**Kick-off memo: hand rehabilitation exoskeleton glove, right hand**

A regional hospital group is tendering for gloves for stroke patients who are relearning finger movement. The patient's own hand moves the glove; there is no drive. It reports by radio how far each digit bends, so that a therapy game can respond. One reading a digit is enough. It must be self-powered: the movement itself makes the finger signals, and only readout and radio use a battery.

We expect 100 a year. It is a middle-priced product. We are a small workshop for printed aids, with no money for moulds and no means of printing rubbery material.

**The hand it fits**
- Length 183 mm, wrist 155 to 175 mm round.
- Axis to axis to tip: index 46, 23, 21 mm; middle 45, 25, 21; ring 43, 24, 20; little 35, 18, 16; thumb 32, 30.
- Girth at first phalanx and tip: fingers 50–70 and 40–55 mm; little finger 45–65 and 35–45; thumb 55–75 and 55–65.
- Finger joints bend 90, 110 and 80 degrees, thumb joints 50 and 90. The thumb also swings 45 degrees toward the palm.

**Targets**
- Each digit registers from a third of its full bend onward.
- Resistance at any finger joint: 0.1 N m at most.
- Fingers can close side by side to a 19 mm pitch.
- Mass: 100 g at most.
- Height above a flat hand: 45 mm at most.
- Supply 3.7 V, average draw 0.06 W, five hours on a charge. Wards have USB-C chargers.
- Closures take a 10 N pull, since patients fasten them with the other hand.
- No metal bears on the skin.
- It keeps reading on a warm, sweaty hand.
- Wards do their own repairs: fastenings, battery and a damaged digit must be replaceable with ordinary hand tools.

## Design

**What the hand demands**

Three cases size the glove.

- A full fist. The index's middle and end joints turn 190 degrees together, or 3.3 rad. A strip about 9 mm from their axes needs 3.3 × 9 = 30 mm more length than on a straight finger.
- Fingers held together. At a 19 mm pitch, hard parts may reach 9.5 mm from each finger's middle.
- A 10 N tug on any strap.

**Following fourteen joints without fourteen pivots**

1. *One springy strip for each digit.* A rigid linkage needs pivots in line with the knuckles. A finger 17 mm thick at a 19 mm pitch leaves 2 mm for them. Links above the finger avoid that, but they multiply small parts and must be set for each patient. A strip bends wherever the finger does.

2. *The strip stores its length in folds.* From saddle to keeper a straight index takes 65 mm, and a fist about 95 mm. A flat strip would have to stretch by almost half. A sliding one needs guides and a return spring. So the strip rises at 39 degrees for 48 mm to a crease, then falls to the fingertip. That path holds about 98 mm. A second arch, behind the saddle, does the same for the base knuckle.

3. *Strip section: 14.5 × 1 mm, rubber (TPU sheet of 95 Shore A).* The crease and the jaw's root are folded to a 2 mm radius. Bent cold, their surface would stay strained by 0.5 / 2 = 25%, so the strips are heat-set over a form. Two windows at the jaw's root leave 6.5 mm of the width, which makes the root a hinge.

4. *The end lets out.* Under the keeper the strip narrows to a tang with four holes at 4.5 mm pitch. The three spare ones give 13.5 mm for thicker digits.

**Getting a signal from the movement**

5. *The fold is the sensor.* Resistive bend sensors need a supply, which the brief rules out. Piezo film would draw its signal from the sharp folds, where its metal coating suffers most. Instead the rising part of the strip is the upper jaw of an open fork, and a humped saddle on the first phalanx is the lower jaw. Bending rolls one on to the other, and the two faces exchange charge.

6. *The pair.* Bare nickel-plated cloth lies under the jaw. The same cloth lies on the hump under 0.1 mm PET film. The film overlaps the working face of its cloth by 1 mm at the ends and 1.2 mm at the sides. Behind it the two bare tabs run side by side, 7 mm between centres, so the two metals don't touch. The long hump has a 25 mm radius. The little finger and thumb have a short saddle of 16 mm radius.

7. *The price.* I estimate first contact at 30% of a finger's bend and 40% of the thumb's. One fork can't tell a digit's joints apart, which the brief allows.

8. *Terminals without rubber in the clamp.* Each cloth tab comes up through a window. An M1.6 screw clamps it with a ring terminal and spring washer on a brass insert, which stands up through the strip. The insert's hole ends 1 mm above the skin.

**Holding on to the hand**

9. *Open frame, not a fabric glove.* Pulling fabric over stiff fingers is hard, and it holds sweat. Two plates on the back of the hand carry a wrist band and a palm band. Each digit has two straps.

10. *Buttons that slide.* Each finger's strip swivels on a button in the knuckle bar. Slots 13 mm long give each 6 mm post 7 mm of travel as the fingers spread.

11. *The thumb gets a link.* Its base swings across the palm, which a fixed button would resist. A soft link, 23.5 mm between centres, turns on a peg under the box and bends down after the thumb. Link and arch are 92 mm long; I estimate 82 to 85 mm as the way round the bent thumb.

12. *Straps on pegs.* A silicone strap is buttoned on one flank of its saddle or keeper, goes round the digit to the other flank, and tucks its tail into a tunnel. Its 2 mm holes grip 2.4 mm stems with 4 mm heads. Hook-and-loop would be quicker, but it clogs and adds width between fingers. The outermost peg reaches 8.3 mm from the digit's middle.

**Box, battery and leads**

13. *One box behind the knuckles.* It holds a 52 × 35 mm board with five charge amplifiers, radio, regulator and charger. A 250 mAh pouch cell sits above it. At 3.7 V that is 0.93 Wh, or 15 hours at 0.06 W.

14. *Leads.* Ten leads meet in one ten-way plug. The finger leads loop over the knuckles with length to spare. The thumb's pair is gripped by a cleat on the arch and by a rib at the box, so a tug reaches neither terminal nor plug. From terminal to box it is 103 mm long, where full thumb travel takes 91 and the bends 6.

**Making a hundred sets**

- *Rigid pieces* (shell, floor, plates, saddles, keepers, buttons, clamp, cleat): PA12, printed from powder. This needs no moulds and allows undercut pegs. Tunnels must be open at both ends so the powder falls out. Saddles are printed on their sides, to keep steps off the hump, and painted against sweat.
- *Strips and thumb link*: laser-cut from TPU sheet. Only the strips are heat-set.
- *Bands and straps*: laser-cut silicone sheet, so every fastening is a plain hole.
- *Electrodes, film, skin pad*: laser-cut with adhesive backs. Electrodes and film go on open faces before the fork is closed.
- *Board*: four layers, varnished.
- *Bought*: cell, plugs and sockets, switch, terminals, inserts, screws.

**Assembly and repair**

1. Lay both plates on the floor's posts, and the board on top.
2. Tape the cell into the shell. Draw the thumb's leads through, then fit the shell and the link's clamp with four screws and one.
3. Stick on the pad and push in the plugs.
4. For each digit, button the tang under the keeper, set the inserts, line both jaws, bond strip to saddle, and screw down and lacquer the terminals. The thumb also gets its cleat.
5. Screw each digit to its button and click its contacts into the plug.
6. Button on bands and straps.

Straps change by hand. A finger comes off as a unit with one screw and two contacts. The thumb's leads run through the box, so that must be opened too. The cell is reached through the box screws.

**Check against the brief**

| Target | Verdict |
|---|---|
| Reports how far each digit bends | To be tested: a charge amplifier's reading drifts while a finger is held still. Charge against bend, and how long a held reading lasts, have to be measured |
| Registers from a third of bend | Fingers about 30%, to be tested. Thumb about 40%: missed. It needs a saddle of its own, with a steeper hump that the jaw meets sooner. The slope has to be worked out, and the thumb's resistance measured with it |
| Resistance 0.1 N m | To be tested. At an estimated 2 N of strip pull on a 39 mm lever, at most 0.08 N m at the middle joint; the base knuckle also needs measuring |
| 19 mm pitch | Met for hard parts: 2 × 8.3 = 16.6 mm. Soft straps and tails are squeezed between the fingers there: to be tested |
| 100 g | About 80 to 90 g by estimate; to be weighed |
| 45 mm height | Met: about 39 mm, at the lead loops |
| 3.7 V, 0.06 W, 5 h | Supply met. Run time 15 h by calculation; draw to be measured |
| USB-C | To be tested: a standard plug clears the wrist plate by less than 1 mm. The wrist band is unbuttoned and the cell's leads are moved aside first, so it charges off the hand |
| First phalanx girth | Met: fingers 38–78 mm, little finger to 72, thumb to 85, at the least |
| Fingertip girth | Met: fingers 34–65 mm, little finger to 52, thumb to 78 |
| Wrist 155–175 mm | Met: about 154 mm on the first ring, plus 3 × 9.6 mm from spare holes |
| Full joint travel | To be tested. By estimate the little finger's strip has less than 1 mm to spare with all its joints at their limits, and the index's about 2 mm |
| 10 N closures | To be tested. The worst section, a tip strap at its hole, sees 10 / (3 × 1) = 3.3 MPa |
| No metal on skin | Met for screw heads: every one that faces the skin is sunk 0.9 mm or more, the index button's 1.8 mm. Not shown for the jaw's bare nickel-plated cloth: on the long saddles it runs 32 mm from the root, about as far as the hump. If it touches a fully bent knuckle, it must be cut shorter. The other four buttons have feet 3.2 mm deep, which leave 3.2 − 0.9 − 1.4 = 0.9 mm below the head; at 2.4 mm it would be 0.1 mm, and soft skin could reach the metal. By estimate the fingers' feet clear a flat hand by about 0.5 mm; whether any of the four presses on a moving hand has to be tried |
| Sweat | Missed with open forks. Paint, varnish and lacquer limit leakage, but a wet fork reads low until it dries. A thin, slack skirt from jaw to saddle, above the strap's tunnel, must keep sweat off the faces; its drag, its room between the fingers and the readings on a sweaty hand have to be tested |
| Ward repair | Met with a screwdriver and a fine pick for the plug's contacts; a bonded strip and saddle are replaced together |
| Cost | Not costed: pieces, board and working hours must be priced for 100 a year before release |

The thumb's late contact is the weakness I would work on first.

**Late thumb, wet forks**

The model that follows still has the thumb on the little finger's saddle, and open forks. Both changes hold up its release, because the game would miss movements.

design.py (build123d, millimetres) builds the pieces and their assembly, and ends with product, the parts list, where each made piece names the folder of its shop programs. Its other words: bodies: what moves as one, the first standing still; joins: how the copies of a body hold; joints: a tree, each at 0 in the pose drawn; holds_by: the pair that keeps a setting, or hand, or load; stops: copies that meet at the end of a range; couples: gears, screws, belts and cables; cables: drawn only; order: each copy with the way it comes from, and how far; show: about six seconds of the product at work; stands: false if it is held, hung or bolted down; slings: cloth or cord fast to two bodies; bends: pressed aside as the other moves; in_place: wound, tied or threaded where it sits; limbs: a latch, tab or flap that bends as part of its piece; yearly: how many are made in a year; spec: the ratings, loads, sizes and flows of such a product; drives: what moves each axis. Part 1 of 2:

FILE: design.py
"""Self-powered finger-motion glove, right hand, worn on a jointed dummy hand.

Each digit carries one springy strip. From its button under the knuckle bar it arches over the base knuckle, is bonded
to a saddle on the first phalanx, rises as a jaw to a crease, and falls as a web to a keeper over the nail. Jaw and saddle
make an open fork, lined with a triboelectric pair. A bending finger flattens the strip and rolls the jaw on to the saddle's
hump, further with every degree. The box reads the charge of the five forks and sends it by radio.
"""
import math
from collections import namedtuple

from build123d import *


# The hand's frame: x toward the little finger, y toward the fingertips, z out of the back of the hand.
LEAN = 26
WRIST_HEIGHT = 48
WORN = Pos(0, 0, WRIST_HEIGHT) * Rot(0, LEAN, 0) * Rot(90, 0, 0)
PLAY = 0.3  # between printed pieces
LOW = (Align.CENTER, Align.CENTER, Align.MIN)

# Box
BOX_L = 54.5
BOX_TOP_W, BOX_TOP = 24, 15
BOX_W, BOX_SHOULDER = 41, 5.5
WING_W, WING_EDGE = 64, 0.4  # the flared corners, and their height at the tips
WING_BLEND = 8
REAR_WING_X, REAR_WING_Y, WAIST_Y = 31, 6, 19
THUMB_WING_Y = 14
HORN_Y, HORN_T, HORN_ROOT_X = 49.5, 1.6, 18
RIM_H = 1  # a rim runs over the front, from horn to horn
BROW_DROP = 1.5  # the top falls from it to the front edge
SCOOP_W, SCOOP_DEPTH = 26, 2
WALL = 1.6
FLOOR_T = 2
ROOM_W = BOX_W - 2 * WALL
ROOF = BOX_TOP - WALL
PORTAL_W, PORTAL_TOP = 33, 11.2  # opening at the wrist end
MOUTH_W, MOUTH_TOP = 24.8, 10.4  # opening for the sensor plug
LOOP_X, LOOP_W, LOOP_TOP = -14.5, 5, 8  # opening for the thumb's leads
DUCT_Y, DUCT_Z, DUCT_W, DUCT_H = 7, 2.65, 4, 1.9  # their way in through the wing
DUCT_LIP_X = -23  # its roof ends here in a blunt lip
GRIP_X, GRIP_W, GRIP_GAP = -21, 2, 1  # a rib of the link's clamp pinches them against its roof
VENT_X, VENT_Y, VENT_L, VENT_W = -5.5, 5, 8, 1.6
Screw = namedtuple("Screw", "d length head_d head_h")
BOX_SCREW, LINK_SCREW = Screw(2.2, 9.5, 4.2, 1.8), Screw(2.2, 6.5, 4.2, 1.8)
SCREW_X, SCREW_YS = 13.5, (13, 39)
SCREWS = [(side * SCREW_X, y) for y in SCREW_YS for side in (-1, 1)]
SCREW_SEAT, PILOT_PAST = 0.2, 0.6
PILOT_D, CLEAR_D, COUNTERBORE_D = 1.8, 2.4, 4.8
BOSS_D, POST_D = 5, 6.6
PAD_T, PAD_INSET = 1.5, 1

# Electronics
BOARD_W, BOARD_REAR, BOARD_FRONT, BOARD_T, BOARD_Z = 35, 1.3, 53.3, 1, 3.5
BOARD_TOP = BOARD_Z + BOARD_T
BOARD_R, BOARD_NOTCH = 1, (-12.8, 44.5)
PITCH, SENSOR_WAYS, CELL_WAYS, PLUG_TIGHT = 2, 10, 2, 0.04  # JST PH
SOCKET_L, SOCKET_H, SOCKET_SETBACK, PLUG_NOSE, PLUG_GRIP, PLUG_Z = 7.6, 5.5, 0.7, 4.8, 2, 2.8
USB_X, USB_Y, CELL_PLUG_X, SWITCH_X, SWITCH_Y = -10, 4.8, 0.5, 10.6, 4.4
USB_LEG_X, USB_LEG_YS, USB_LEG_SLOT = 4.32, (-0.8, 3), (1.2, 0.6)  # USB-C receptacle GCT USB4125
SWITCH_L, SWITCH_W, SWITCH_H, SWITCH_TRAVEL, SWITCH_LEVER = 8.6, 4.4, 4.5, 2, 4
SWITCH_PINS, SWITCH_LEGS, SWITCH_PIN_HOLE, SWITCH_LEG_HOLE = (-2, 0, 2), (-4.1, 4.1), 0.9, 1.5
CELL_L, CELL_W, CELL_T, CELL_GUARD_L, CELL_GUARD_T = 32, 20, 5, 4, 4  # pouch cell 502030, with its protection board
CELL_Y = (BOARD_REAR + BOARD_FRONT) / 2
FENCE_T, FENCE_WS, FENCE_GAP = 0.9, (6, 20), 0.5  # between the cell and the two sockets; the cell's leads pass beside the rear one
TAPE_L, TAPE_W, TAPE_T = 22, 14, 0.5
CELL_Z = ROOF - TAPE_T - CELL_T

# Plates and bands: they follow the arch of the back of the hand
ARCH_R, ARCH_CROWN = 150, 0.4
PLATE_T = 2.4
TONGUE_T, TONGUE_OVER, TONGUE_PLAY = 1.7, 5.5, 0.2
WRIST_RIB_W, WRIST_RIB_H = 4.8, 1.8
WRIST_BAND_Y, KNUCKLE_BAND_Y = -10.5, 61.5
BAND_W, BAND_T, BAND_LIFT = 10, 1.5, 0.25
BAND_FOLD_R = 4.3  # round the buckle
BAND_TOP = PLATE_T + 2 * BAND_LIFT + BAND_T
RING_D, RING_HOLE, RING_PITCH, RING_NECK, RINGS = 9.9, 6.6, 9.6, 5.5, 6
STUD_HEAD_D, STUD_HEAD_T = 8.6, 1
STUD_D = 5.2
STUD_HOLE, BAND_END = 5.4, 6  # for the lower stud, and how far the last one lies from the band's end
EYE_L, EYE_W, EYE_SLOT, EYE_SLOT_L, EYE_OFFSET = 17, 17, 2.6, 11, 7.8  # slotted end beside the stud
KEEPER_WALL, KEEPER_ROOF = 1.6, 1.2
BUCKLE_W, BUCKLE_L, BUCKLE_BAR = 16, 11, 3
BAR_REAR, BAR_FRONT, BAR_LEFT, BAR_RIGHT, BAR_STEP = 67.2, 80.5, -39, 36.5, 0.6

# A strip flexes and does not stretch: jaw and web store a tight fist of this hand, and the tang lets out 13.5 more for the thickest digit that the straps take
STRIP_W, STRIP_T = 14.5, 1
TAB, RISE, FALL, SEAT, JAW, DROP, END = range(7)  # a strip's flats
FOLD_R, JAW_ANGLE = 2, 39
SEAT_L = 8.5  # the flat from the arch's heel to the jaw's root, which is bonded to the saddle
WINDOW_W, WINDOW_R, WINDOW_BACK, WINDOW_UP = 4, 0.4, 1.2, 2.8  # two in the root: they make it a hinge, and the electrodes' tabs come up through them
TANG_W, TANG_HOLE, TANG_PITCH, TANG_SPARE = 6, 2.5, 4.5, 3  # the strip's end is buttoned under the keeper
TANG_PEG_Y, TANG_TURN_Y, TANG_TURN_R = -1.5, 3.1, 1.5  # its spare holes go round the keeper's bar and are tucked in above

# Buttons: a solid post through the bar or the thumb's link. A foot is screwed to it from below, and the strip's tab swivels on the foot's collar
BUTTON_Y, SLOT_L, SLOT_PARK = 74.5, 13, 3.1  # the buttons are free to slide in their slots, and lie at the thumb's end
BUTTON_HEAD_T, INDEX_BUTTON = 2, -32.5
BUTTON_D, FOOT_T, FOOT_FLOOR = 6, 1.2, 0.9
PLAIN_FOOT_T = 2  # a foot that carries no band is thicker, so that its screw's head is sunk 0.9
BUTTON_SCREW, BUTTON_PILOT, FOOT_HOLE, FOOT_SINK = Screw(1.7, 5, 3.2, 1.4), 1.35, 1.9, 3.6
TAB_DROP, TAB_PLAY = 0.4, 0.2  # from the bar to the tab, and from each layer to the next
SLOT_W = BUTTON_D + 2 * PLAY

# Places along the arch. rings: holes that take the band in; drop: from the plate to the band's lower end; turn: its radius from there round the hand;
# spare: further holes in that end, which let the band out for a larger hand; swing: how far that end heads to the rear
Band = namedtuple("Band", "y stud under_stud keeper keeper_l buckle rings drop turn spare swing")
WRIST = Band(WRIST_BAND_Y, -28.5, -19, 28, 6, 37.5, RINGS + 2, BAND_LIFT, 4.5, 3, 0)
KNUCKLE = Band(KNUCKLE_BAND_Y, -30, INDEX_BUTTON, 24, 7, 39, RINGS, TAB_DROP + STRIP_T + TAB_PLAY, 10, 2, 30)  # fits up to 225 round the palm
WEB_X, WEB_Y = -20, 80  # the knuckle band hangs on the index button's foot, passes in front of the thumb's web and ball, and crosses the palm aslant

# Thumb link: TPU sheet like the strips. It swings on a peg under the wing and bends down after the thumb
# Link and arch are 92 long; with the thumb's base and knuckle at their limits the way round the flesh is 82 to 85
LINK_T, LINK_NECK, LINK_HEAD_D, LINK_FLANK_R = PLATE_T + BAR_STEP, 4.5, 15, 22
LINK_PEG, LINK_PEG_D, LINK_EYE_D = (-27.7, 11.5), 3, 7.2
LINK_L, LINK_HEADING = 23.5, 52
LINK_SWING = (-71, 40)  # from the wrist plate to the ball of the thumb
LINK_Z = -FLOOR_T - LINK_T - PLAY / 2
LINK_AT = Pos(*LINK_PEG, LINK_Z) * Rot(0, 0, LINK_HEADING)
CLAMP_OUTLINE = [(-19.2, -0.9), (-19.2, 10.5), (-26, 14.6), (-30.8, 13.8), (-30.8, 8), (-26, -0.9)]
CLAMP_T, CLAMP_SCREW, CLAMP_SEAT = 4.5, (-22.6, 2.5), -3.8  # the screw's head is sunk, clear of the skin
CLEAT_W, CLEAT_L, CLEAT_T, CLEAT_PITCH, CLEAT_BACK = 12, 5, 2, 2.4, 23  # it grips the thumb's leads on the arch

# Saddles and keepers. Each has a peg sunk in either flank, and a tunnel above them. A strap is buttoned on the thumb side's peg,
# goes round the digit and on to the other peg, and its tail lies in the tunnel. The flanks lean so far that the pull holds it down on them
SEAT_H, SADDLE_NOSE, RAMP_Y = 5, 1.2, 0.5
TIP_KEEPER_W, TIP_KEEPER_L, TIP_KEEPER_ROOF, TIP_KEEPER_HOOD = 15.5, 7.4, 1, 3.5
TUNNEL_H, FLANK_X, BROW_R, BAY_W = 1.5, 6.3, 1, 8.5  # the bay round a saddle's peg lets a fingertip press the strap home
PEG_D, PEG_H, PEG_HEAD_D, PEG_HEAD_T, PEG_ROOT_R, PEG_BEVEL, PEG_UP = 2.4, 1.2, 4, 1, 0.3, 0.4, 1.7
TANG_Z = PEG_HEAD_T + PEG_H / 2

STRAP_T, STRAP_HOLE, STRAP_END = 1, 2, 2.7  # a hole grips its peg
STRAP_LIFT, KNEE_R, TAIL_X, TAIL_R = 0.05, 4, -6, 9
# floor: of the tunnel, over the skin; lean: of the flanks; tight: holes that take the strap in; spare: holes in its tail, which let it out
Lacing = namedtuple("Lacing", "width floor lean pitch spare tight")
INNER = Lacing(5.5, 4.5, 30, 5, 5, 3)  # lets out to 74 round the little finger, 80 round the others and 86 round the thumb
TIP = Lacing(5, 5.2, 22, 3.5, 7, 2)  # lets out to 17 across the little fingertip, 21 across the others and 25 across the thumb

# Triboelectric pair: bare nickel-plated cloth under the jaw, and the same cloth under polyester film on the saddle
# The jaw touches at 30% of a finger's bend and 40% of the thumb's, and lies on 20 of the hump in a fist; the keeper is then pulled by 1 to 2 N
CLOTH_T, FILM_T = 0.1, 0.1
CLOTH_W, CLOTH_TAB_W, CLOTH_TAB_END, CLOTH_EYE_D, CLOTH_BEND_R = 10.6, 3.6, 1.4, 4.8, 1
FILM_W, FILM_START, FILM_OVER, LINING_START, LINING_END = 13, 3.5, 1, 5.5, 0.6  # along the fork from its root
# A terminal's screw clamps spring washer, ring and cloth on a brass insert that stands up through the strip, so that no elastomer is in the joint
TERMINAL_X, TERMINAL_Y, TERMINAL_HOLE = 3.5, -4, 1.7
TERMINAL_SCREW = Screw(1.6, 4, 3.2, 1.3)  # ISO 7045 M1.6, tightened to 0.03 N m
INSERT_D, INSERT_L = 2.6, 4
WASHER_D, WASHER_T = 4, 0.25  # DIN 137 A, pressed flat
LUG_D, LUG_T, LUG_NECK_W, BARREL_Y, BARREL_ANGLE, BARREL_D, BARREL_NECK, BARREL_L = 4.6, 0.5, 2.2, -2.8, 60, 2, 1, 3
WIRE_D, THUMB_WIRE_D, CELL_WIRE_D = 1.5, 1.3, 1.3

# ramp, hump: the saddle's slope at the root and its radius; tunnel: from the root; shut: the jaw's swing on to the hump;
# film, lining: how far they run on the saddle and under the jaw, whose bare lining ends short of the knuckle's skin
Size = namedtuple("Size", "name ramp hump tunnel film lining shut")
LONG, SHORT = Size("Long", 29, 25, 13, 28, 32, 14), Size("Short", 32, 16, 8.5, 19, 23, 14)

# out: from the button to the arch's foot; heading, skew: of the tab and of its fold; rise, fall: the slopes of the two legs; crown: radius;
# twist, swerve: of the fold at the heel and of the leg behind it
Arch = namedtuple("Arch", "out heading skew rise crown fall twist swerve", defaults=(0, 0))
# jaw: from the root to the crease; fall, hollow: the web's slope and radius
Web = namedtuple("Web", "jaw fall hollow")
# A strap's tail turns down by droop, and runs straight on for length
Tail = namedtuple("Tail", "droop length")
INNER_TAIL, TIP_TAIL = Tail(75, 5), Tail(20, 10)
# knuckle: on the first axis; splay, dip, roll: how the strip lies; links: axis to axis to tip; radii: first phalanx and fingertip;
# button: along the knuckle bar; root, keeper: along the digit; tails: of the inner and the tip strap; nail: beyond the tip
Digit = namedtuple("Digit", "name knuckle splay dip roll links radii size button arch root web keeper tails nail")
INDEX = Digit("Index", (-39.5, 94, -15), 18, 2, -17, (46, 23, 21), (8.5, 6.5), LONG, INDEX_BUTTON, Arch(9.5, 17, 0, 90, 7.2, 62), 15, Web(48, 83, 22), 84, (INNER_TAIL, TIP_TAIL), 8)
MIDDLE = Digit("Middle", (-16.5, 97, -11.5), 1, 0, -1, (45, 25, 21), (8.5, 6.5), LONG, -13.5, Arch(8, 4, 0, 90, 8.5, 62), 15.5, Web(48, 85, 21), 83, (Tail(35, 14), TIP_TAIL), 7)
RING = Digit("Ring", (9, 94, -11.5), -1, 0, -1, (43, 24, 20), (8.5, 6.5), LONG, 7, Arch(8, -3, 0, 90, 7, 62), 15.5, Web(47, 88, 20), 79, (INNER_TAIL, TIP_TAIL), 6)
LITTLE = Digit("Little", (28, 86.5, -12.5), -17, 2, 5, (35, 18, 16), (7.5, 5.5), SHORT, 24, Arch(9.5, -14, 0, 90, 2.5, 64), 15.5, Web(37, 95, 12), 62, (INNER_TAIL, Tail(30, 1.5)), 4)
THUMB = Digit("Thumb", (-57.5, 61, -17), 37, 14, -62, (32, 30), (9.5, 8.5), SHORT, None, Arch(10, 87, -9, 82, 4, 38, 16, 8), 5, Web(30, 72, 12), 50, (INNER_TAIL, Tail(125, 20)), 9)
FINGERS = [INDEX, MIDDLE, RING, LITTLE]
DIGITS = [*FINGERS, THUMB]
THUMB_FOLLOW = 10  # how far the thumb's strip swings on its button as the thumb bends, and its link as the thumb opposes
FINGER_AXES = {"base knuckle": (-45, 90), "middle joint": (0, 110), "end joint": (-5, 80)}
THUMB_AXES = {"knuckle": (0, 50), "end joint": (0, 90)}
THUMB_BASE, OPPOSITION = (-25, 18, -22), 45  # the whole thumb swings toward the palm, about the line from there to the middle knuckle

# Dummy hand: y, left, right, back, palm
HAND_ROWS = [(-110, -58, 22, -3, -52), (-75, -46, 23, -3, -49), (-40, -35, 25.5, -3, -45), (WRIST_BAND_Y, -28, 26.5, -3.4, -42),
             (13, -24, 29.5, -3.3, -40), (37, -28, 34, -3.3, -36), (KNUCKLE_BAND_Y, -36, 37.5, -3.6, -31), (80, -43, 38.5, -4.8, -27),
             (94, -45, 37.5, -5.5, -25), (105, -45, 30, -7, -21), (114, -40, 20, -10, -17)]
HAND_FULLNESS, FLESH, JOINT_GAP = 2.6, 0.4, 0.1
THENAR_ROWS = [(-12, 2, 78, -6, -35), (-26, 20, 76, -7, -32), (-38, 33, 75, -8.5, -29), (-50, 42, 73, -8.8, -26), (-60, 52, 68, -10, -24)]  # x, rear, front, back, palm


def place(frame, *point):
    return (frame * Pos(*point)).position


def way(frame, *direction):
    return place(frame, *direction) - frame.position


def on_arch(along, y, lift=0):
    """A frame on the plates' underside, so far along the arch from its crown."""
    return Pos(0, y, ARCH_CROWN - ARCH_R) * Rot(0, math.degrees(along / ARCH_R), 0) * Pos(0, 0, ARCH_R + lift)


def arch_point(along, lift):
    point = on_arch(along, 0, lift).position
    return Vector(point.X, point.Z)


def digit_frame(digit):
    return Pos(*digit.knuckle) * Rot(0, 0, digit.splay) * Rot(-digit.dip, 0, 0) * Rot(0, digit.roll, 0)


def axes_of(digit):
    return THUMB_AXES if digit is THUMB else FINGER_AXES


def tab_frame(digit):
    """On top of the strip's tab, under its button."""
    under = Pos(place(LINK_AT, 0, LINK_L, -TAB_DROP)) if digit is THUMB else on_arch(digit.button, BUTTON_Y, -TAB_DROP)
    return under * Rot(0, 0, digit.arch.heading)


def saddle_frame(digit):
    """On the skin, under the jaw's root."""
    return Pos(0, digit.root, digit.radii[0])


def strap_place(digit, tip):
    return digit.keeper if tip else digit.root + digit.size.tunnel


def polar(radius, angle):
    return Vector(radius, 0).rotate(Axis.Z, angle)


def arch_slab(low, high):
    """All that lies between two heights over the arch."""
    with BuildPart() as slab:
        with BuildSketch(Plane.XZ):
            with Locations((0, ARCH_CROWN - ARCH_R)):
                Circle(ARCH_R + high)
                Circle(ARCH_R + low, mode=Mode.SUBTRACT)
        extrude(amount=ARCH_R, both=True)
    return slab.part


def stud(stem, length, head=STUD_HEAD_D, thickness=STUD_HEAD_T):
    """A head on its stem; the head's bevel leads it through its hole."""
    with BuildPart() as part:
        Cylinder(stem / 2, length, align=LOW)
        with Locations((0, 0, length)):
            Cylinder(head / 2, thickness, align=LOW)
        chamfer(part.edges().sort_by(Axis.Z)[-1], 0.6 * thickness)
    return part.part


def belt(start, rounds, end):
    """Straights and arcs from start, anticlockwise round each (centre, radius), to end; clockwise where the radius is negative."""
    stops, runs = [(start, 0), *rounds, (end, 0)], []
    for (a, radius_a), (b, radius_b) in zip(stops, stops[1:]):
        out = (b - a).normalized().rotate(Axis.Z, -math.degrees(math.acos((radius_a - radius_b) / (b - a).length)))
        runs.append(Edge.make_line(a + out * radius_a, b + out * radius_b))
    edges = runs[:1]
    for before, run in zip(runs, runs[1:]):
        edges += [Edge.make_tangent_arc(before @ 1, before % 1, run @ 0), run]
    return edges


def wrapped(edges, width, thickness, y=0):
    """A flat strap laid along a line in x and z."""
    path = Plane.XZ.offset(-y) * Wire(edges)
    with BuildPart() as part:
        with BuildSketch(Plane(path @ 0, (0, 1, 0), path % 0)):
            Rectangle(width, thickness)
        sweep(path=path)
    return part.part


# Box


def make_shell():
    half, top, wing = BOX_W / 2, BOX_TOP_W / 2, WING_W / 2
    with BuildPart() as shell:
        with BuildSketch(Plane.XZ) as section:
            Polygon((-wing, -FLOOR_T), (wing, -FLOOR_T), (wing, WING_EDGE), (half, BOX_SHOULDER), (top, BOX_TOP),
                    (-top, BOX_TOP), (-half, BOX_SHOULDER), (-wing, WING_EDGE), align=None)
            fillet(section.vertices().group_by(Axis.Y)[-2], WING_BLEND)
            fillet(section.vertices().group_by(Axis.Y)[-1], WALL)
        extrude(amount=-BOX_L)
        with BuildSketch(Plane.XZ.offset(-HORN_Y)) as rim:
            Polygon((-wing + HORN_T, 0), (wing - HORN_T, 0), (half + RIM_H, BOX_SHOULDER + RIM_H), (top + RIM_H / 2, BOX_TOP + RIM_H),
                    (-top - RIM_H / 2, BOX_TOP + RIM_H), (-half - RIM_H, BOX_SHOULDER + RIM_H), align=None)
            fillet(rim.vertices().group_by(Axis.Y)[-1], WALL + RIM_H)
        extrude(amount=-HORN_T)
        with BuildSketch(Plane.XY.offset(-FLOOR_T)) as plan:
            horn = [(half, HORN_Y), (wing, HORN_Y), (wing, HORN_Y + HORN_T), (HORN_ROOT_X, BOX_L)]
            Polygon((-REAR_WING_X, 0), (REAR_WING_X, 0), (REAR_WING_X, REAR_WING_Y), (half, WAIST_Y), *horn,
                    *[(-x, y) for x, y in horn[::-1]], (-half, WAIST_Y - 2), (-REAR_WING_X, THUMB_WING_Y), align=None)
            fillet([v for v in plan.vertices() if REAR_WING_Y <= v.Y <= WAIST_Y], 3)
            fillet([v for v in plan.vertices() if abs(v.X) > REAR_WING_X], 0.6)
        extrude(amount=BOX_TOP + RIM_H + FLOOR_T, mode=Mode.INTERSECT)
        with BuildSketch(Plane.YZ):  # brow
            Polygon((HORN_Y + HORN_T, BOX_TOP), (BOX_L, BOX_TOP - BROW_DROP), (BOX_L, BOX_TOP), align=None)
        extrude(amount=half, both=True, mode=Mode.SUBTRACT)
        with BuildSketch(Plane.XY.offset(MOUTH_TOP - 1)):  # scoop over the plug
            with BuildLine():
                SagittaArc((-SCOOP_W / 2, BOX_L), (SCOOP_W / 2, BOX_L), -SCOOP_DEPTH)
                Line((SCOOP_W / 2, BOX_L), (-SCOOP_W / 2, BOX_L))
            make_face()
        extrude(amount=BOX_TOP, mode=Mode.SUBTRACT)
        with BuildSketch(Plane.XZ.offset(-WALL)):  # room
            room, roof, knee = BOARD_W / 2 + PLAY, top - WALL / 2, BOX_SHOULDER + PLAY
            Polygon((-room, -FLOOR_T), (room, -FLOOR_T), (room, knee), (roof, ROOF), (-roof, ROOF), (-room, knee), align=None)
        extrude(amount=-(HORN_Y + 1 - WALL), mode=Mode.SUBTRACT)
        with Locations((0, BOX_L / 2, -FLOOR_T)):  # rebate for the floor; its ledges hold the plates' tongues down
            Box(ROOM_W, BOX_L, FLOOR_T + TONGUE_T + TONGUE_PLAY, align=LOW, mode=Mode.SUBTRACT)
        with Locations((0, (BOARD_REAR + BOARD_FRONT) / 2, 0)):  # room for the board's ends
            Box(BOARD_W + 2 * PLAY, BOARD_FRONT - BOARD_REAR + 2 * PLAY, BOARD_TOP + PLAY, align=LOW, mode=Mode.SUBTRACT)
        with BuildSketch(Plane.XZ):  # portal for the charging plug, the cell's leads and the switch
            side, lintel = PORTAL_W / 2, PORTAL_TOP - 3
            Polygon((-side, 0), (side, 0), (side, lintel), (side - 2.7, PORTAL_TOP), (2.7 - side, PORTAL_TOP), (-side, lintel), align=None)
        extrude(amount=-WALL, mode=Mode.SUBTRACT)
        with BuildSketch(Plane.XZ.offset(-HORN_Y)):
            Rectangle(MOUTH_W, MOUTH_TOP, align=(Align.CENTER, Align.MIN))
            with Locations((LOOP_X, 0)):
                Rectangle(LOOP_W, LOOP_TOP, align=(Align.CENTER, Align.MIN))
        extrude(amount=HORN_Y - BOX_L, mode=Mode.SUBTRACT)
        with BuildSketch(Plane.YZ.offset(-wing)):
            with Locations((DUCT_Y, DUCT_Z)):
                SlotOverall(DUCT_W, DUCT_H)
        extrude(amount=wing - BOARD_W / 2, mode=Mode.SUBTRACT)
        with Locations((DUCT_LIP_X, DUCT_Y, DUCT_Z)):
            Box(wing, DUCT_W, BOX_SHOULDER, align=(Align.MAX, Align.CENTER, Align.MIN), mode=Mode.SUBTRACT)
        with Locations((GRIP_X, DUCT_Y, -FLOOR_T)):  # window for the clamp's rib
            Box(GRIP_W + 2 * PLAY, DUCT_W, FLOOR_T + DUCT_Z, align=LOW, mode=Mode.SUBTRACT)
        with BuildSketch(Plane.XY.offset(BOX_TOP)):
            with Locations((VENT_X, VENT_Y)):
                SlotOverall(VENT_L, VENT_W)
        extrude(amount=-WALL, mode=Mode.SUBTRACT)
        with BuildSketch(Plane.XY.offset(BOARD_TOP)):  # bosses
            with Locations(*SCREWS):
                Circle(BOSS_D / 2)
        posts = extrude(amount=BOX_TOP - BOARD_TOP, mode=Mode.PRIVATE)
        with BuildSketch(Plane.XZ):
            Polygon((-half + 1, 0), (half - 1, 0), (half - 1, BOX_SHOULDER), (top - 1, BOX_TOP), (1 - top, BOX_TOP), (1 - half, BOX_SHOULDER), align=None)
        add(posts & extrude(amount=-BOX_L, mode=Mode.PRIVATE))
        for side, width in zip((-1, 1), FENCE_WS):
            with Locations((0, CELL_Y + side * (CELL_L / 2 + FENCE_GAP + FENCE_T / 2), CELL_Z)):
                Box(width, FENCE_T, ROOF - CELL_Z, align=LOW)
        with Locations(*[(x, y, SCREW_SEAT) for x, y in SCREWS]):
            Cylinder(PILOT_D / 2, BOX_SCREW.length + PILOT_PAST, align=LOW, mode=Mode.SUBTRACT)
        with Locations((*CLAMP_SCREW, CLAMP_SEAT)):
            Cylinder(PILOT_D / 2, LINK_SCREW.length + PILOT_PAST, align=LOW, mode=Mode.SUBTRACT)
        with Locations((*LINK_PEG, -FLOOR_T)):
            Cylinder((LINK_PEG_D + PLAY) / 2, BOX_SHOULDER + FLOOR_T, align=LOW, mode=Mode.SUBTRACT)
    return shell.part


def make_floor():
    """Its four posts locate the plates' tongues and carry the board"""
    with BuildPart() as floor:
        with BuildSketch(Plane.XY.offset(-FLOOR_T)):
            with Locations((0, BOX_L / 2)):
                RectangleRounded(ROOM_W - 2 * PLAY, BOX_L - 2 * PLAY, 1)
        extrude(amount=FLOOR_T)
        with Locations(*SCREWS):
            Cylinder(POST_D / 2, BOARD_Z, align=LOW)
        chamfer(floor.edges().group_by(Axis.Z)[-1], 0.3)
        chamfer(floor.edges().group_by(Axis.Z)[0], 0.4)
        with Locations(*[Location((x, y, -FLOOR_T), (180, 0, 0)) for x, y in SCREWS]):
            CounterBoreHole(CLEAR_D / 2, COUNTERBORE_D / 2, FLOOR_T + SCREW_SEAT)
    return floor.part


def make_skin_pad():
    """Self-adhesive foam between the floor and the skin"""
    with BuildPart() as pad:
        with BuildSketch():
            with Locations((0, BOX_L / 2)):
                RectangleRounded(ROOM_W - 2 * PAD_INSET, BOX_L - 2 * PAD_INSET, 3)
            with Locations(*SCREWS):
                Circle(COUNTERBORE_D / 2, mode=Mode.SUBTRACT)
        extrude(amount=PAD_T)
    return pad.part


def make_thumb_link():
    with BuildPart() as link:
        with BuildSketch() as outline:
            Circle(LINK_EYE_D / 2)
            Rectangle(LINK_NECK, LINK_L, align=(Align.CENTER, Align.MIN))
            with Locations((0, LINK_L)):
                Circle(LINK_HEAD_D / 2)
            for end, radius in ((-1, LINK_FLANK_R), (0, FOLD_R)):
                fillet(outline.edges().filter_by(GeomType.LINE).vertices().group_by(Axis.Y)[end], radius)
        extrude(amount=LINK_T)
        Hole((LINK_PEG_D + PLAY) / 2)
        with Locations((0, LINK_L)):
            Hole((BUTTON_D + PLAY) / 2)
    return link.part


def make_link_clamp():
    """Screwed under the wing. Its peg carries the thumb's link and ends in the wing; its rib grips the thumb's leads"""
    pocket = -FLOOR_T - LINK_T - PLAY
    with BuildPart() as clamp:
        with BuildSketch(Plane.XY.offset(-FLOOR_T)) as outline:
            Polygon(*CLAMP_OUTLINE, align=None)
            fillet(outline.vertices(), 2.5)
        extrude(amount=-CLAMP_T)
        chamfer(clamp.edges().group_by(Axis.Z)[0], 0.4)
        with BuildSketch(Plane.XY.offset(pocket)):
            with Locations(Pos(*LINK_PEG) * Rot(0, 0, LINK_HEADING - THUMB_FOLLOW)):
                Rectangle(LINK_L, LINK_EYE_D + 2 * PLAY)
        extrude(amount=LINK_T + PLAY, mode=Mode.SUBTRACT)
        with Locations((*LINK_PEG, pocket)):
            Cylinder(LINK_PEG_D / 2, 1.2 - pocket, align=LOW)
        chamfer(clamp.edges().group_by(Axis.Z)[-1], 0.3)
        with Locations((GRIP_X, DUCT_Y, -FLOOR_T)):
            Box(GRIP_W, DUCT_W - 2 * PLAY, FLOOR_T + DUCT_Z + DUCT_H / 2 - GRIP_GAP, align=LOW)
        chamfer(clamp.edges().group_by(Axis.Z)[-1], 0.3)
        with Locations(Location((*CLAMP_SCREW, -FLOOR_T - CLAMP_T), (180, 0, 0))):
            CounterBoreHole(CLEAR_D / 2, COUNTERBORE_D / 2, CLAMP_SEAT + FLOOR_T + CLAMP_T)
    return clamp.part


def make_lead_cleat():
    """Bonded on the thumb's arch; it pinches each lead in a groove, so that no pull reaches the terminals"""
    with BuildPart() as cleat:
        with BuildSketch():
            RectangleRounded(CLEAT_W, CLEAT_L, 1.5)
        extrude(amount=CLEAT_T)
        fillet(cleat.edges().group_by(Axis.Z)[-1], 0.8)
        with GridLocations(CLEAT_PITCH, 1, 2, 1):
            Box(THUMB_WIRE_D + 0.1, CLEAT_L, GRIP_GAP, align=LOW, mode=Mode.SUBTRACT)
    return cleat.part


# Plates and bands


def plate(band, outline, tongue):
    """An arched plate: a slotted end with the band's stud, a keeper, a buckle, and a flat tongue that goes into the box."""
    eye = arch_point(band.stud - EYE_OFFSET, 0).X
    buckle = arch_point(band.buckle, 0).X
    lane = BAND_W + 3 * PLAY
    with BuildPart() as part:
        with BuildSketch(Plane.XY.offset(-BOX_TOP)):
            add(outline)
            with Locations((eye - EYE_SLOT / 2 - BUCKLE_BAR + EYE_L / 2, band.y)):
                RectangleRounded(EYE_L, EYE_W, 3)
            with Locations((buckle, band.y)):
                RectangleRounded(BUCKLE_L, BUCKLE_W, 2.5)
        extrude(amount=2 * BOX_TOP)
        add(arch_slab(0, PLATE_T), mode=Mode.INTERSECT)
        with BuildSketch(on_arch(band.keeper, band.y, PLATE_T / 2)):
            Rectangle(band.keeper_l, lane + 2 * KEEPER_WALL)
        extrude(amount=BAND_TOP + KEEPER_ROOF - PLATE_T / 2)
        with BuildSketch(on_arch(band.buckle, band.y, PLATE_T / 2)):  # the buckle's bow, under which the band runs
            RectangleRounded(BUCKLE_L - 0.6, BUCKLE_W - 0.6, 3.5)
            with Locations((BUCKLE_BAR, 0)):
                RectangleRounded(BUCKLE_L, lane, 1, mode=Mode.SUBTRACT)
        extrude(amount=BAND_TOP + KEEPER_ROOF - PLATE_T / 2)
        fillet([e for f in part.faces().filter_by(GeomType.PLANE) if f.normal_at().Z > 0.9 for e in f.edges()], 0.5)
        with BuildSketch(Plane.XY.offset(-BOX_TOP)):
            with Locations((buckle, band.y)):
                Rectangle(4 * BUCKLE_L, lane)
        add(extrude(amount=2 * BOX_TOP, mode=Mode.PRIVATE) & arch_slab(PLATE_T, BAND_TOP), mode=Mode.SUBTRACT)
        with BuildSketch(on_arch(band.buckle, band.y, -1)):
            RectangleRounded(BUCKLE_L - 2 * BUCKLE_BAR - 0.4, lane - 0.2, 1)
        with BuildSketch(on_arch(band.stud - EYE_OFFSET, band.y, -1)):
            RectangleRounded(EYE_SLOT, EYE_SLOT_L, 1)
        extrude(amount=PLATE_T + 1.2, mode=Mode.SUBTRACT)
        add(on_arch(band.stud, band.y, PLATE_T / 2) * stud(STUD_D, BAND_TOP - PLATE_T / 2))
        with BuildSketch():
            with Locations((0, sum(tongue) / 2)):
                RectangleRounded(ROOM_W - 2 * PLAY, tongue[1] - tongue[0], 1)
            with Locations(*SCREWS):
                Circle(POST_D / 2 + PLAY, mode=Mode.SUBTRACT)
        extrude(amount=TONGUE_T)
    return part.part


def make_wrist_plate():
    with BuildSketch() as outline:
        rear, left, right = WRIST.y - BUCKLE_W / 2 + 1, WRIST.stud - 3, WRIST.buckle - 4
        Polygon((left, -PLAY), (left, rear), (WRIST.under_stud + 3, rear), (WRIST.under_stud + 8, WRIST.y), (WRIST.keeper - 18, WRIST.y),
                (WRIST.keeper - 14, WRIST.y + 5), (WRIST.keeper - 4, WRIST.y + 5), (WRIST.keeper - 4, rear), (right, rear), (right, -PLAY), align=None)
    with BuildPart() as part:
        with BuildSketch(Plane.XY.offset(-BOX_TOP)):  # rib under the neck
            with Locations((0, -WRIST_RIB_W / 2 - 2 * PLAY)):
                RectangleRounded(right - 1, WRIST_RIB_W, 2, align=(Align.MIN, Align.CENTER))
        extrude(amount=2 * BOX_TOP)
        add(arch_slab(-WRIST_RIB_H, PLATE_T / 2), mode=Mode.INTERSECT)
        add(plate(WRIST, outline.sketch, (-2, SCREW_YS[0] + TONGUE_OVER)))
        add(on_arch(WRIST.under_stud, WRIST.y, PLATE_T / 2) * Rot(180, 0, 0) * stud(STUD_D, BAND_TOP - PLATE_T / 2))
    return part.part


def make_knuckle_plate():
    with BuildSketch() as outline:
        with Locations(((KNUCKLE.stud + KNUCKLE.buckle) / 2 - 2, (BOX_L + PLAY + BAR_REAR + 2) / 2)):
            Rectangle(KNUCKLE.buckle - KNUCKLE.stud - 4, BAR_REAR + 2 - BOX_L - PLAY)
    with BuildPart() as part:
        with BuildSketch(Plane.XY.offset(-BOX_TOP)) as bar:  # the raised bar that takes the fingers' buttons
            Polygon((BAR_LEFT + 7, BAR_REAR), (BAR_RIGHT - 3, BAR_REAR), (BAR_RIGHT, BAR_REAR + 4), (BAR_RIGHT, BAR_FRONT),
                    (BAR_LEFT, BAR_FRONT), (BAR_LEFT, BAR_REAR + 6), align=None)
            fillet(bar.vertices(), 2.5)
        extrude(amount=2 * BOX_TOP)
        add(arch_slab(0, PLATE_T + BAR_STEP), mode=Mode.INTERSECT)
        add(plate(KNUCKLE, outline.sketch, (SCREW_YS[1] - TONGUE_OVER, BOX_L + 2)))
        for finger in FINGERS:
            with BuildSketch(on_arch(finger.button, BUTTON_Y, -1)):
                with Locations((SLOT_PARK, 0)):
                    SlotOverall(SLOT_L, SLOT_W)
            extrude(amount=BOX_SHOULDER, mode=Mode.SUBTRACT)
    return part.part


def hand_point(row, angle, out=0):
    """A point of the hand's section, in x and z."""
    _, left, right, back, palm = row
    full = lambda v: math.copysign(abs(v) ** (2 / HAND_FULLNESS), v)
    turn = polar(1, angle)
    return Vector((left + right) / 2 + ((right - left) / 2 + out) * full(turn.X), (back + palm) / 2 + ((back - palm) / 2 + out) * full(turn.Y))


def under_holes(band):
    """Along the arch and in y, from the one that is on the lower stud."""
    step, y = polar(RING_PITCH, -band.swing), BUTTON_Y if band is KNUCKLE else band.y
    return [(band.under_stud + k * step.X * ARCH_R / (ARCH_R - band.drop - BAND_T / 2), y + k * step.Y) for k in range(band.spare + 1)]


def band_line(band):
    """From the spare end under the plate past the lower stud, round the hand and over the buckle to the rings."""
    _, left, right, back, palm = next(r for r in HAND_ROWS if r[0] == band.y)
    under, over = -band.drop - BAND_T / 2, PLATE_T + BAND_LIFT + BAND_T / 2
    side = round(0.93 * (back - palm) / 2)
    corners = [(Vector(x, palm + side), side) for x in ([right - side] if band is KNUCKLE else [left + side, right - side])]

    def beside(along, lift, x, z):
        point = place(on_arch(along, 0, lift), x, 0, z)
        return Vector(point.X, point.Z)

    return belt(beside(under_holes(band)[-1][0], under, BAND_END, 0),
                [(Vector(0, ARCH_CROWN - ARCH_R), ARCH_R + under), (beside(band.under_stud, under, -BAND_W / 2, -band.turn), band.turn), *corners,
                 (beside(band.buckle + BUCKLE_L / 2 - 2, over, 2, -BAND_FOLD_R), BAND_FOLD_R), (Vector(0, ARCH_CROWN - ARCH_R), ARCH_R + over)],
                beside(band.stud, over, -BAND_W / 2, 0))


ROUND_WEB, OVER_PALM = 3, 4  # two edges of the knuckle band's line


def web_lanes():
    """The knuckle band's middle in x and y, from the thumb's web: over the back of the hand, and over the palm."""
    line, button = band_line(KNUCKLE), arch_point(INDEX_BUTTON, -KNUCKLE.drop - BAND_T / 2).X
    slope = math.tan(math.radians(KNUCKLE.swing))
    web = [(button - 2 * KNUCKLE.turn, WEB_Y), (button - (WEB_Y - BUTTON_Y) / slope, WEB_Y)]
    return [*web, (0, BUTTON_Y + button * slope)], [*web, (WEB_X, WEB_Y), ((line[OVER_PALM] @ 1).X - BAND_T, KNUCKLE.y), (BAR_RIGHT, KNUCKLE.y)]


def plain_band(band, more=0):
    """A band as worn, without its holes."""
    line, width, thickness = band_line(band), BAND_W + more, BAND_T + more
    if band is WRIST:
        return wrapped(line, width, thickness, band.y)
    with BuildPart() as part:
        for lane, side in zip(web_lanes(), (1, -1)):
            with BuildSketch(Plane.XY.offset(line[ROUND_WEB].arc_center.Y)):
                Polygon(*[(x, y - width / 2) for x, y in lane], *[(x, y + width / 2) for x, y in lane[::-1]], align=None)
            extrude(amount=side * 2 * band.turn)
        add(wrapped(line[:OVER_PALM + 1], 6 * BAND_W, thickness, band.y), mode=Mode.INTERSECT)
        add(wrapped(line[OVER_PALM + 1:], width, thickness, band.y))
    return part.part


def ring_band(band):
    """A strap that ends in a chain of rings; any ring buttons on the stud."""
    pitch = RING_PITCH * ARCH_R / (ARCH_R + PLATE_T + BAND_LIFT + BAND_T / 2)
    holes = [on_arch(band.stud + k * pitch, band.y, PLATE_T - BAND_T) for k in range(band.rings)]
    rings = holes[:RINGS]
    with BuildPart() as scallops:
        with Locations((place(rings[-1], 0, 0, 2 * BAND_T).X, band.y)):
            Box((RINGS + 1) * RING_PITCH, 2 * BAND_W, 2 * BOX_TOP, align=(Align.MAX, Align.CENTER, Align.CENTER))
        add(arch_slab(PLATE_T - PLAY, BAND_TOP + PLAY), mode=Mode.INTERSECT)
        with Locations(*rings):
            Cylinder(RING_D / 2, 4 * BAND_T, align=LOW, mode=Mode.SUBTRACT)
        with Locations(*rings[:-1]):
            Box(RING_PITCH, RING_NECK, 4 * BAND_T, align=(Align.MIN, Align.CENTER, Align.MIN), mode=Mode.SUBTRACT)
    with BuildPart() as part:
        add(plain_band(band))
        add(scallops.part, mode=Mode.SUBTRACT)
        with Locations(*holes):
            Cylinder(RING_HOLE / 2, 4 * BAND_T, align=LOW, mode=Mode.SUBTRACT)
        with Locations(*[on_arch(along, y, -band.drop - BAND_T / 2) for along, y in under_holes(band)]):
            Cylinder(STUD_HOLE / 2, 2 * BAND_T, mode=Mode.SUBTRACT)
    return part.part


def make_wrist_band():
    return ring_band(WRIST)


def make_knuckle_band():
    return ring_band(KNUCKLE)


# Digits


def leaves(digit):
    """The middle planes of a strip's flats, from the tab to the tang, and the radii of the folds between them."""
    arch, web = digit.arch, digit.web
    tab = digit_frame(digit).inverse() * tab_frame(digit) * Pos(0, 0, -STRIP_T / 2)
    rise = tab * Pos(0, arch.out) * Rot(0, 0, arch.skew) * Rot(arch.rise, 0, 0) * Rot(0, 0, -arch.skew)
    seat = saddle_frame(digit) * Pos(0, 0, SEAT_H + STRIP_T / 2)
    heel = seat * Pos(0, -SEAT_L - TERMINAL_X * math.tan(math.radians(arch.twist)))
    fall = heel * Rot(0, 0, arch.twist) * Rot(-arch.fall, 0, 0) * Rot(0, 0, arch.swerve - arch.twist)
    jaw = seat * Rot(JAW_ANGLE, 0, 0)
    drop = jaw * Pos(0, web.jaw) * Rot(-JAW_ANGLE - web.fall, 0, 0)
    end = Pos(0, digit.keeper - TIP_KEEPER_L / 2, digit.radii[1] + TANG_Z)
    return [Plane(frame) for frame in (tab, rise, fall, seat, jaw, drop, end)], (FOLD_R, arch.crown, FOLD_R, FOLD_R, FOLD_R, web.hollow)


# radius: positive if it turns up; rulings: the strip's left and right edge at even steps round it; normals: of its top face there
Fold = namedtuple("Fold", "axis angle radius rulings normals")


def fold(a, b, radius, steps=8):
    """The bend that runs from one flat into the next, square or slanting."""
    along, angle = a.z_dir.cross(b.z_dir).normalized(), a.z_dir.get_angle(b.z_dir)
    radius = math.copysign(radius, along.dot(a.x_dir))
    high_a, high_b = [leaf.origin.dot(leaf.z_dir) + radius for leaf in (a, b)]
    centre = (b.z_dir.cross(along) * high_a + along.cross(a.z_dir) * high_b) / math.sin(math.radians(angle))
    enters, exits = [[(side * STRIP_W / 2 - (centre - leaf.origin).dot(leaf.x_dir)) / along.dot(leaf.x_dir) for side in (-1, 1)] for leaf in (a, b)]
    normals = [a.z_dir.rotate(Axis((0, 0, 0), along), angle * k / steps) for k in range(steps + 1)]
    rulings = [[centre - normal * radius + along * (u + (v - u) * k / steps) for u, v in zip(enters, exits)] for k, normal in enumerate(normals)]
    return Fold(Axis(centre, along), angle, radius, rulings, normals)


def folds(digit):
    flats, radii = leaves(digit)
    return [fold(a, b, radius) for a, b, radius in zip(flats, flats[1:], radii)]


def leaf_outlines(digit):
    """Each flat in its own plane: the tab with its buttonhole, the seat with the holes for the terminals' inserts."""
    flats, bends, outlines = leaves(digit)[0], folds(digit), []
    for k, leaf in enumerate(flats):
        ends = [[leaf.to_local_coords(p) for p in bends[n].rulings[step]] if 0 <= n < len(bends) else [Vector(-STRIP_W / 2, 0), Vector(STRIP_W / 2, 0)]
                for n, step in ((k - 1, -1), (k, 0))]
        with BuildSketch() as outline:
            Polygon(*[(p.X, p.Y) for p in ends[0] + ends[1][::-1]], align=None)
            if k == TAB:
                add(split(Circle(STRIP_W / 2, mode=Mode.PRIVATE), Plane.XZ, mode=Mode.PRIVATE))
                Circle(STUD_HOLE / 2, mode=Mode.SUBTRACT)
            elif k == SEAT:
                with Locations((-TERMINAL_X, TERMINAL_Y), (TERMINAL_X, TERMINAL_Y)):
                    Circle((INSERT_D + TAB_PLAY) / 2, mode=Mode.SUBTRACT)
        outlines.append(outline.sketch)
    return outlines


# line: its middle as worn, in x and z; holes: how far along that line
Strap = namedtuple("Strap", "line width holes hole_d")


def strap(layout):
    path = Plane.XZ * Wire(layout.line)
    with BuildPart() as part:
        add(wrapped(layout.line, layout.width, STRAP_T))
        for along in layout.holes:
            share = along / path.length
            with Locations(Plane(path @ share, (0, 1, 0), (path % share).cross(Vector(0, 1, 0)))):
                Cylinder(layout.hole_d / 2, 2.4 * STRAP_T, mode=Mode.SUBTRACT)
    return part.part


def tang_layout():
    """From the keeper's rear face past its peg, round its bar and back"""
    peg, turn = TIP_KEEPER_L / 2 + TANG_PEG_Y, TIP_KEEPER_L / 2 + TANG_TURN_Y
    line = belt(Vector(0, 0), [(Vector(turn, TANG_TURN_R), TANG_TURN_R)], Vector(0, 2 * TANG_TURN_R))
    return Strap(line, TANG_W, [peg + k * TANG_PITCH for k in range(TANG_SPARE + 1)], TANG_HOLE)


def strip(digit):
    flats = leaves(digit)[0]
    outlines = leaf_outlines(digit)
    with BuildPart() as part:
        for leaf, outline in zip(flats, outlines):
            with BuildSketch(leaf.offset(-STRIP_T / 2)):
                add(outline)
            extrude(amount=STRIP_T)
        for bend in folds(digit):
            square = abs((bend.rulings[-1][0] - bend.rulings[0][0]).dot(bend.axis.direction)) < 1e-6
            for (left, right), normal in list(zip(bend.rulings, bend.normals))[:1 if square else None]:
                with BuildSketch(Plane((left + right) / 2, right - left, (right - left).cross(normal))):
                    Rectangle((right - left).length, STRIP_T)
            if square:
                revolve(axis=bend.axis, revolution_arc=bend.angle)
            else:
                loft()
        add(flats[END].location * Rot(0, 0, 90) * strap(tang_layout()))
        for leaf, rear, front in ((flats[SEAT], -WINDOW_BACK, WINDOW_UP / 2), (flats[JAW], -WINDOW_BACK / 2, WINDOW_UP)):
            with BuildSketch(leaf):
                with Locations((-TERMINAL_X, rear), (TERMINAL_X, rear)):
                    RectangleRounded(WINDOW_W, front - rear, WINDOW_R, align=(Align.CENTER, Align.MIN))
            extrude(amount=STRIP_T, both=True, mode=Mode.SUBTRACT)
    return part.part


def make_index_strip():
    return strip(INDEX)


def make_middle_strip():
    return strip(MIDDLE)


def make_ring_strip():
    return strip(RING)


def make_little_strip():
    return strip(LITTLE)


def make_thumb_strip():
    return strip(THUMB)


def make_button():
    grip = TAB_DROP + PLATE_T + BAR_STEP
    with BuildPart() as button:
        Cylinder(BUTTON_D / 2, grip, align=LOW)
        with Locations((0, 0, grip)):
            Cylinder(STUD_HEAD_D / 2, BUTTON_HEAD_T, align=LOW)
        fillet(button.edges().sort_by(Axis.Z)[-1], BUTTON_HEAD_T / 2)
        chamfer(button.edges().sort_by(Axis.Z)[0], 0.3)
        with Locations(Rot(180, 0, 0)):
            CounterSinkHole(BUTTON_PILOT / 2, FOOT_HOLE / 2, BUTTON_SCREW.length - FOOT_FLOOR + 0.5, 90)
    return button.part


def foot(*layers, flange=FOOT_T):
    """Its collar is drawn hard against the button and leaves the layers free to swivel; the screw's head is sunk, clear of the skin"""
    height = sum(layer + TAB_PLAY for layer in layers) + flange
    with BuildPart() as part:
        with Locations((0, 0, -height)):
            Cylinder(STUD_HEAD_D / 2, flange, align=LOW)
            Cylinder(STUD_D / 2, height, align=LOW)
        fillet(part.edges().sort_by(Axis.Z)[0], FOOT_T / 2)
        chamfer(part.edges().sort_by(Axis.Z)[-1], 0.3)
        with Locations(Location((0, 0, -height), (180, 0, 0))):
            CounterBoreHole(FOOT_HOLE / 2, FOOT_SINK / 2, height - FOOT_FLOOR)
    return part.part


def make_button_foot():
    return foot(STRIP_T, flange=PLAIN_FOOT_T)


def make_band_foot():
    return foot(STRIP_T, BAND_T)


def peg():
    """A strap or a tang is buttoned on it"""
    stem, head, top = PEG_D / 2, PEG_HEAD_D / 2, PEG_H + PEG_HEAD_T
    with BuildPart() as part:
        with BuildSketch(Plane.XZ):
            with BuildLine():
                root = RadiusArc((stem + PEG_ROOT_R, 0), (stem, PEG_ROOT_R), PEG_ROOT_R)
                Polyline(root @ 1, (stem, PEG_H), (head, PEG_H), (head, top - PEG_BEVEL), (head - PEG_BEVEL, top), (0, top), (0, 0), root @ 0)
            make_face()
        revolve(axis=Axis.Z)
    return part.part


def flank_pegs(lacing):
    return [Rot(0, 0, turn) * Pos(FLANK_X, 0) * Rot(0, 90 - lacing.lean, 0) * Pos(-PEG_UP, 0) * peg() for turn in (0, 180)]


def strap_room(lacing, width, height):
    """What a saddle or keeper leaves free beside its two flanks and above them."""
    with BuildSketch() as core:
        Trapezoid(2 * FLANK_X, lacing.floor, 90 - lacing.lean, align=(Align.CENTER, Align.MIN))
        fillet(core.vertices().group_by(Axis.Y)[-1], BROW_R)
    with BuildPart() as room:
        with BuildSketch(Plane.XZ):
            Rectangle(2 * STRIP_W, height, align=(Align.CENTER, Align.MIN))
            add(core.sketch, mode=Mode.SUBTRACT)
        extrude(amount=width / 2, both=True)
    return room.part


def hump_centre(size):
    """Along the digit from the root, and over the skin."""
    return Vector(RAMP_Y, SEAT_H) + polar(size.hump, size.ramp - 90)


def on_hump(size, along, lift, straight=0):
    """A point so far along the hump from the root, and then straight on."""
    angle = 90 + size.ramp - math.degrees(along / size.hump)
    return hump_centre(size) + polar(size.hump + lift, angle) + polar(straight, angle - 90)


def saddle_nose(size):
    centre = hump_centre(size)
    return centre.X + math.sqrt(size.hump ** 2 - (SADDLE_NOSE - centre.Y) ** 2)

def saddle(size):
    """The fork's lower jaw. The terminals' screws end blind in it, so that no metal lies near the skin."""
    with BuildPart() as part:
        with BuildSketch(Plane.YZ) as side:
            with BuildLine():
                nose, heel = saddle_nose(size), FOLD_R / 2 - SEAT_L
                Polyline((RAMP_Y, SEAT_H), (heel, SEAT_H), (heel, 0), (nose, 0), (nose, SADDLE_NOSE))
                RadiusArc((RAMP_Y, SEAT_H), (nose, SADDLE_NOSE), size.hump)
            make_face()
            fillet(side.vertices().group_by(Axis.Y)[0], 0.6)
        extrude(amount=STRIP_W / 2, both=True)
        with Locations((0, size.tunnel)):
            add(strap_room(INNER, INNER.width + 2 * PLAY, INNER.floor + TUNNEL_H), mode=Mode.SUBTRACT)
            add(strap_room(INNER, BAY_W, INNER.floor - BROW_R / 4), mode=Mode.SUBTRACT)
            add(flank_pegs(INNER))
        with Locations((-TERMINAL_X, TERMINAL_Y, SEAT_H), (TERMINAL_X, TERMINAL_Y, SEAT_H)):  # each insert stops on a step, level with the strip's top
            CounterBoreHole(FOOT_HOLE / 2, INSERT_D / 2, INSERT_L - STRIP_T, INSERT_L)
    return part.part


def make_long_saddle():
    return saddle(LONG)


def make_short_saddle():
    return saddle(SHORT)


def make_keeper():
    """It lies over the nail, which shuts the tang in on its peg."""
    height = TIP.floor + TUNNEL_H + TIP_KEEPER_ROOF
    bar_z = TANG_Z + TANG_TURN_R
    bar_r = bar_z - PEG_H - PEG_HEAD_T
    with BuildPart() as keeper:
        with BuildSketch(Plane.XZ):
            Rectangle(2 * FLANK_X, height, align=(Align.CENTER, Align.MIN))
            with Locations((0, height)):
                Rectangle(TIP_KEEPER_W, TIP_KEEPER_HOOD, align=(Align.CENTER, Align.MAX))
        extrude(amount=TIP_KEEPER_L / 2, both=True)
        fillet(keeper.edges().filter_by(Axis.X).group_by(Axis.Z)[-1], 1.4)
        add(strap_room(TIP, TIP.width + 2 * PLAY, TIP.floor + TUNNEL_H), mode=Mode.SUBTRACT)
        add(flank_pegs(TIP))
        Box(TANG_W + 2 * PLAY, TIP_KEEPER_L, TIP.floor + TAB_PLAY, align=LOW, mode=Mode.SUBTRACT)  # the tang's way
        with BuildSketch(Plane.YZ):  # bar
            with Locations((TANG_TURN_Y, bar_z)):
                Circle(bar_r)
                Rectangle(TANG_TURN_Y + TIP_KEEPER_L / 2, 2 * bar_r, align=(Align.MAX, Align.CENTER))
        extrude(amount=TANG_W / 2 + PLAY, both=True)
        add(Pos(0, TANG_PEG_Y, bar_z - bar_r) * Rot(180, 0, 0) * peg())
    return keeper.part


def strap_layout(digit, tip):
    """From the peg on the thumb side round the digit to the other peg, and back through the tunnel."""
    lacing, radius, tail = (INNER, TIP)[tip], digit.radii[tip], digit.tails[tip]
    lift, up, out = STRAP_LIFT + STRAP_T / 2, polar(1, 90 + lacing.lean), polar(1, lacing.lean)
    edge = Vector(FLANK_X, radius)
    start, knee = edge + out * lift + up * (PEG_UP + STRAP_END), edge + out * (lift - KNEE_R)
    brow = edge - out * BROW_R + up * (lacing.floor - BROW_R + out.Y * BROW_R) / up.Y
    curl = Vector(TAIL_X, radius + lacing.floor + lift - TAIL_R)
    rounds = [(Vector(-knee.X, knee.Y), KNEE_R), (Vector(0, 0), radius + STRAP_T / 2), (knee, KNEE_R)]
    line = belt(Vector(-start.X, start.Y), [*rounds, (brow, BROW_R + lift), (curl, TAIL_R)], curl + polar(TAIL_R, 90 + tail.droop) + polar(tail.length, 180 + tail.droop))
    worn, length = sum(run.length for run in line[:2 * len(rounds)]) + PEG_UP, sum(run.length for run in line)
    spare = min(int((length - worn - STRAP_END) / lacing.pitch), lacing.spare)
    return Strap(line, lacing.width, [STRAP_END] + [worn + k * lacing.pitch for k in range(-lacing.tight, spare + 1)], STRAP_HOLE)


def make_inner_strap():
    return strap(strap_layout(INDEX, tip=False))


def make_middle_inner_strap():
    return strap(strap_layout(MIDDLE, tip=False))


def make_little_inner_strap():
    return strap(strap_layout(LITTLE, tip=False))


def make_thumb_inner_strap():
    return strap(strap_layout(THUMB, tip=False))


def make_tip_strap():
    return strap(strap_layout(MIDDLE, tip=True))


def make_little_tip_strap():
    return strap(strap_layout(LITTLE, tip=True))


def make_thumb_tip_strap():
    return strap(strap_layout(THUMB, tip=True))


# The forks' linings. Each is stuck on its open face before the strip goes on the saddle; x runs along the digit from the root


# line: its middle, from the front end to the tab's; face: where on that line it has its full width; lane: y of its tab
Electrode = namedtuple("Electrode", "line face lane")
TAB_Z = SEAT_H + STRIP_T + CLOTH_T / 2
TAB_END = Vector(TERMINAL_Y - CLOTH_TAB_END, TAB_Z)


def jaw_electrode_layout(size):
    under = Vector(0, SEAT_H + STRIP_T / 2) + polar((STRIP_T + CLOTH_T) / 2, JAW_ANGLE - 90)
    corner = under + polar((TAB_Z - under.Y) / math.sin(math.radians(JAW_ANGLE)), JAW_ANGLE)
    turn = corner + Vector(-CLOTH_BEND_R * math.tan(math.radians(JAW_ANGLE / 2)), CLOTH_BEND_R)
    line = belt(under + polar(size.lining, JAW_ANGLE), [(turn, -CLOTH_BEND_R)], TAB_END)
    return Electrode(line, [Edge.make_line(line[0] @ 0, under + polar(LINING_START, JAW_ANGLE))], TERMINAL_X)


def saddle_electrode_layout(size):
    centre, radius, lift = hump_centre(size), size.hump + CLOTH_T / 2, CLOTH_T / 2
    high = TAB_Z + CLOTH_BEND_R - centre.Y
    turn = centre + Vector(-math.sqrt((radius + CLOTH_BEND_R) ** 2 + LINING_END ** 2 - high ** 2), high)
    line = belt(on_hump(size, size.film - FILM_OVER - LINING_END, lift, LINING_END), [(centre, radius), (turn, -CLOTH_BEND_R)], TAB_END)
    return Electrode(line, [line[0], Edge.make_tangent_arc(line[1] @ 0, line[1] % 0, on_hump(size, FILM_START + FILM_OVER, lift))], -TERMINAL_X)


def electrode(layout):
    """Conductive cloth tape. Its tab comes up through the strip and lies under a terminal's ring."""
    with BuildPart() as cloth:
        add(wrapped(layout.face, CLOTH_W, CLOTH_T))
        add(wrapped(layout.line, CLOTH_TAB_W, CLOTH_T, layout.lane))
        with Locations((TERMINAL_Y, layout.lane, TAB_Z)):
            Cylinder(CLOTH_EYE_D / 2, CLOTH_T)
            Cylinder(TERMINAL_HOLE / 2, STRIP_T, mode=Mode.SUBTRACT)
    return cloth.part


def film_line(size):
    lift = CLOTH_T + FILM_T / 2
    return belt(on_hump(size, size.film - LINING_END, lift, LINING_END), [(hump_centre(size), size.hump + lift)], on_hump(size, FILM_START + LINING_END, lift, -LINING_END))


def make_long_jaw_electrode():
    return electrode(jaw_electrode_layout(LONG))


def make_short_jaw_electrode():
    return electrode(jaw_electrode_layout(SHORT))


def make_long_saddle_electrode():
    return electrode(saddle_electrode_layout(LONG))


def make_short_saddle_electrode():
    return electrode(saddle_electrode_layout(SHORT))


def make_long_charge_film():
    return wrapped(film_line(LONG), FILM_W, FILM_T)


def make_short_charge_film():
    return wrapped(film_line(SHORT), FILM_W, FILM_T)


def make_board():
    """Five charge amplifiers, radio module, regulator and charger"""
    with BuildPart() as board:
        with BuildSketch() as outline:
            half = BOARD_W / 2
            Polygon((-half, BOARD_REAR), (half, BOARD_REAR), (half, BOARD_FRONT), (BOARD_NOTCH[0], BOARD_FRONT), BOARD_NOTCH, (-half, BOARD_NOTCH[1]), align=None)
            fillet(outline.vertices(), BOARD_R)
        extrude(amount=BOARD_T)
        with Locations(*SCREWS):
            Hole(CLEAR_D / 2)
        with Locations(*[(SWITCH_X + x, SWITCH_Y) for x in SWITCH_PINS]):
            Hole(SWITCH_PIN_HOLE / 2)
        with Locations(*[(SWITCH_X + x, SWITCH_Y) for x in SWITCH_LEGS]):
            Hole(SWITCH_LEG_HOLE / 2)
        with BuildSketch():
            with Locations(*[(USB_X + side * USB_LEG_X, USB_Y + y) for side in (-1, 1) for y in USB_LEG_YS]):
                SlotOverall(*USB_LEG_SLOT, rotation=90)
        extrude(amount=BOARD_T, mode=Mode.SUBTRACT)
    return board.part


# Bought pieces


BARREL = Pos(0, BARREL_Y, LUG_T / 2) * Rot(90 - BARREL_ANGLE, 0, 0)


def make_terminal():
    """Crimp ring terminal, bent up; its barrel grips both the core and the insulation."""
    with BuildPart() as terminal:
        with BuildSketch():
            Circle(LUG_D / 2)
            Rectangle(LUG_NECK_W, -BARREL_Y, align=(Align.CENTER, Align.MAX))
            Circle(TERMINAL_HOLE / 2, mode=Mode.SUBTRACT)
        extrude(amount=LUG_T)
        with Locations(BARREL):
            Cylinder(LUG_T / 2, LUG_NECK_W, rotation=(0, 90, 0))
            Box(LUG_NECK_W, LUG_T, BARREL_NECK, align=LOW)
            with Locations((0, 0, BARREL_NECK)):
                Cylinder(BARREL_D / 2, BARREL_L, align=LOW)
            with Locations((0, 0, BARREL_NECK + BARREL_L)):
                Hole(WIRE_D / 2 + 0.05, 0.7 * BARREL_L)
    return terminal.part


def pan_screw(size, point=0):
    """Cross-recessed; a tapping screw has a point."""
    with BuildPart() as screw:
        Cylinder(size.head_d / 2, size.head_h, align=LOW)
        fillet(screw.edges().sort_by(Axis.Z)[-1], size.head_h / 2)
        Cylinder(size.d / 2, size.length - point, align=(Align.CENTER, Align.CENTER, Align.MAX))
        if point:
            with Locations((0, 0, -size.length)):
                Cone(0.2, size.d / 2, point, align=LOW)
        with Locations((0, 0, size.head_h)):
            Box(size.d, size.d / 4, size.head_h, mode=Mode.SUBTRACT)
            Box(size.d / 4, size.d, size.head_h, mode=Mode.SUBTRACT)
    return screw.part


def tapping_screw(size):
    return pan_screw(size, 0.8 * size.d)
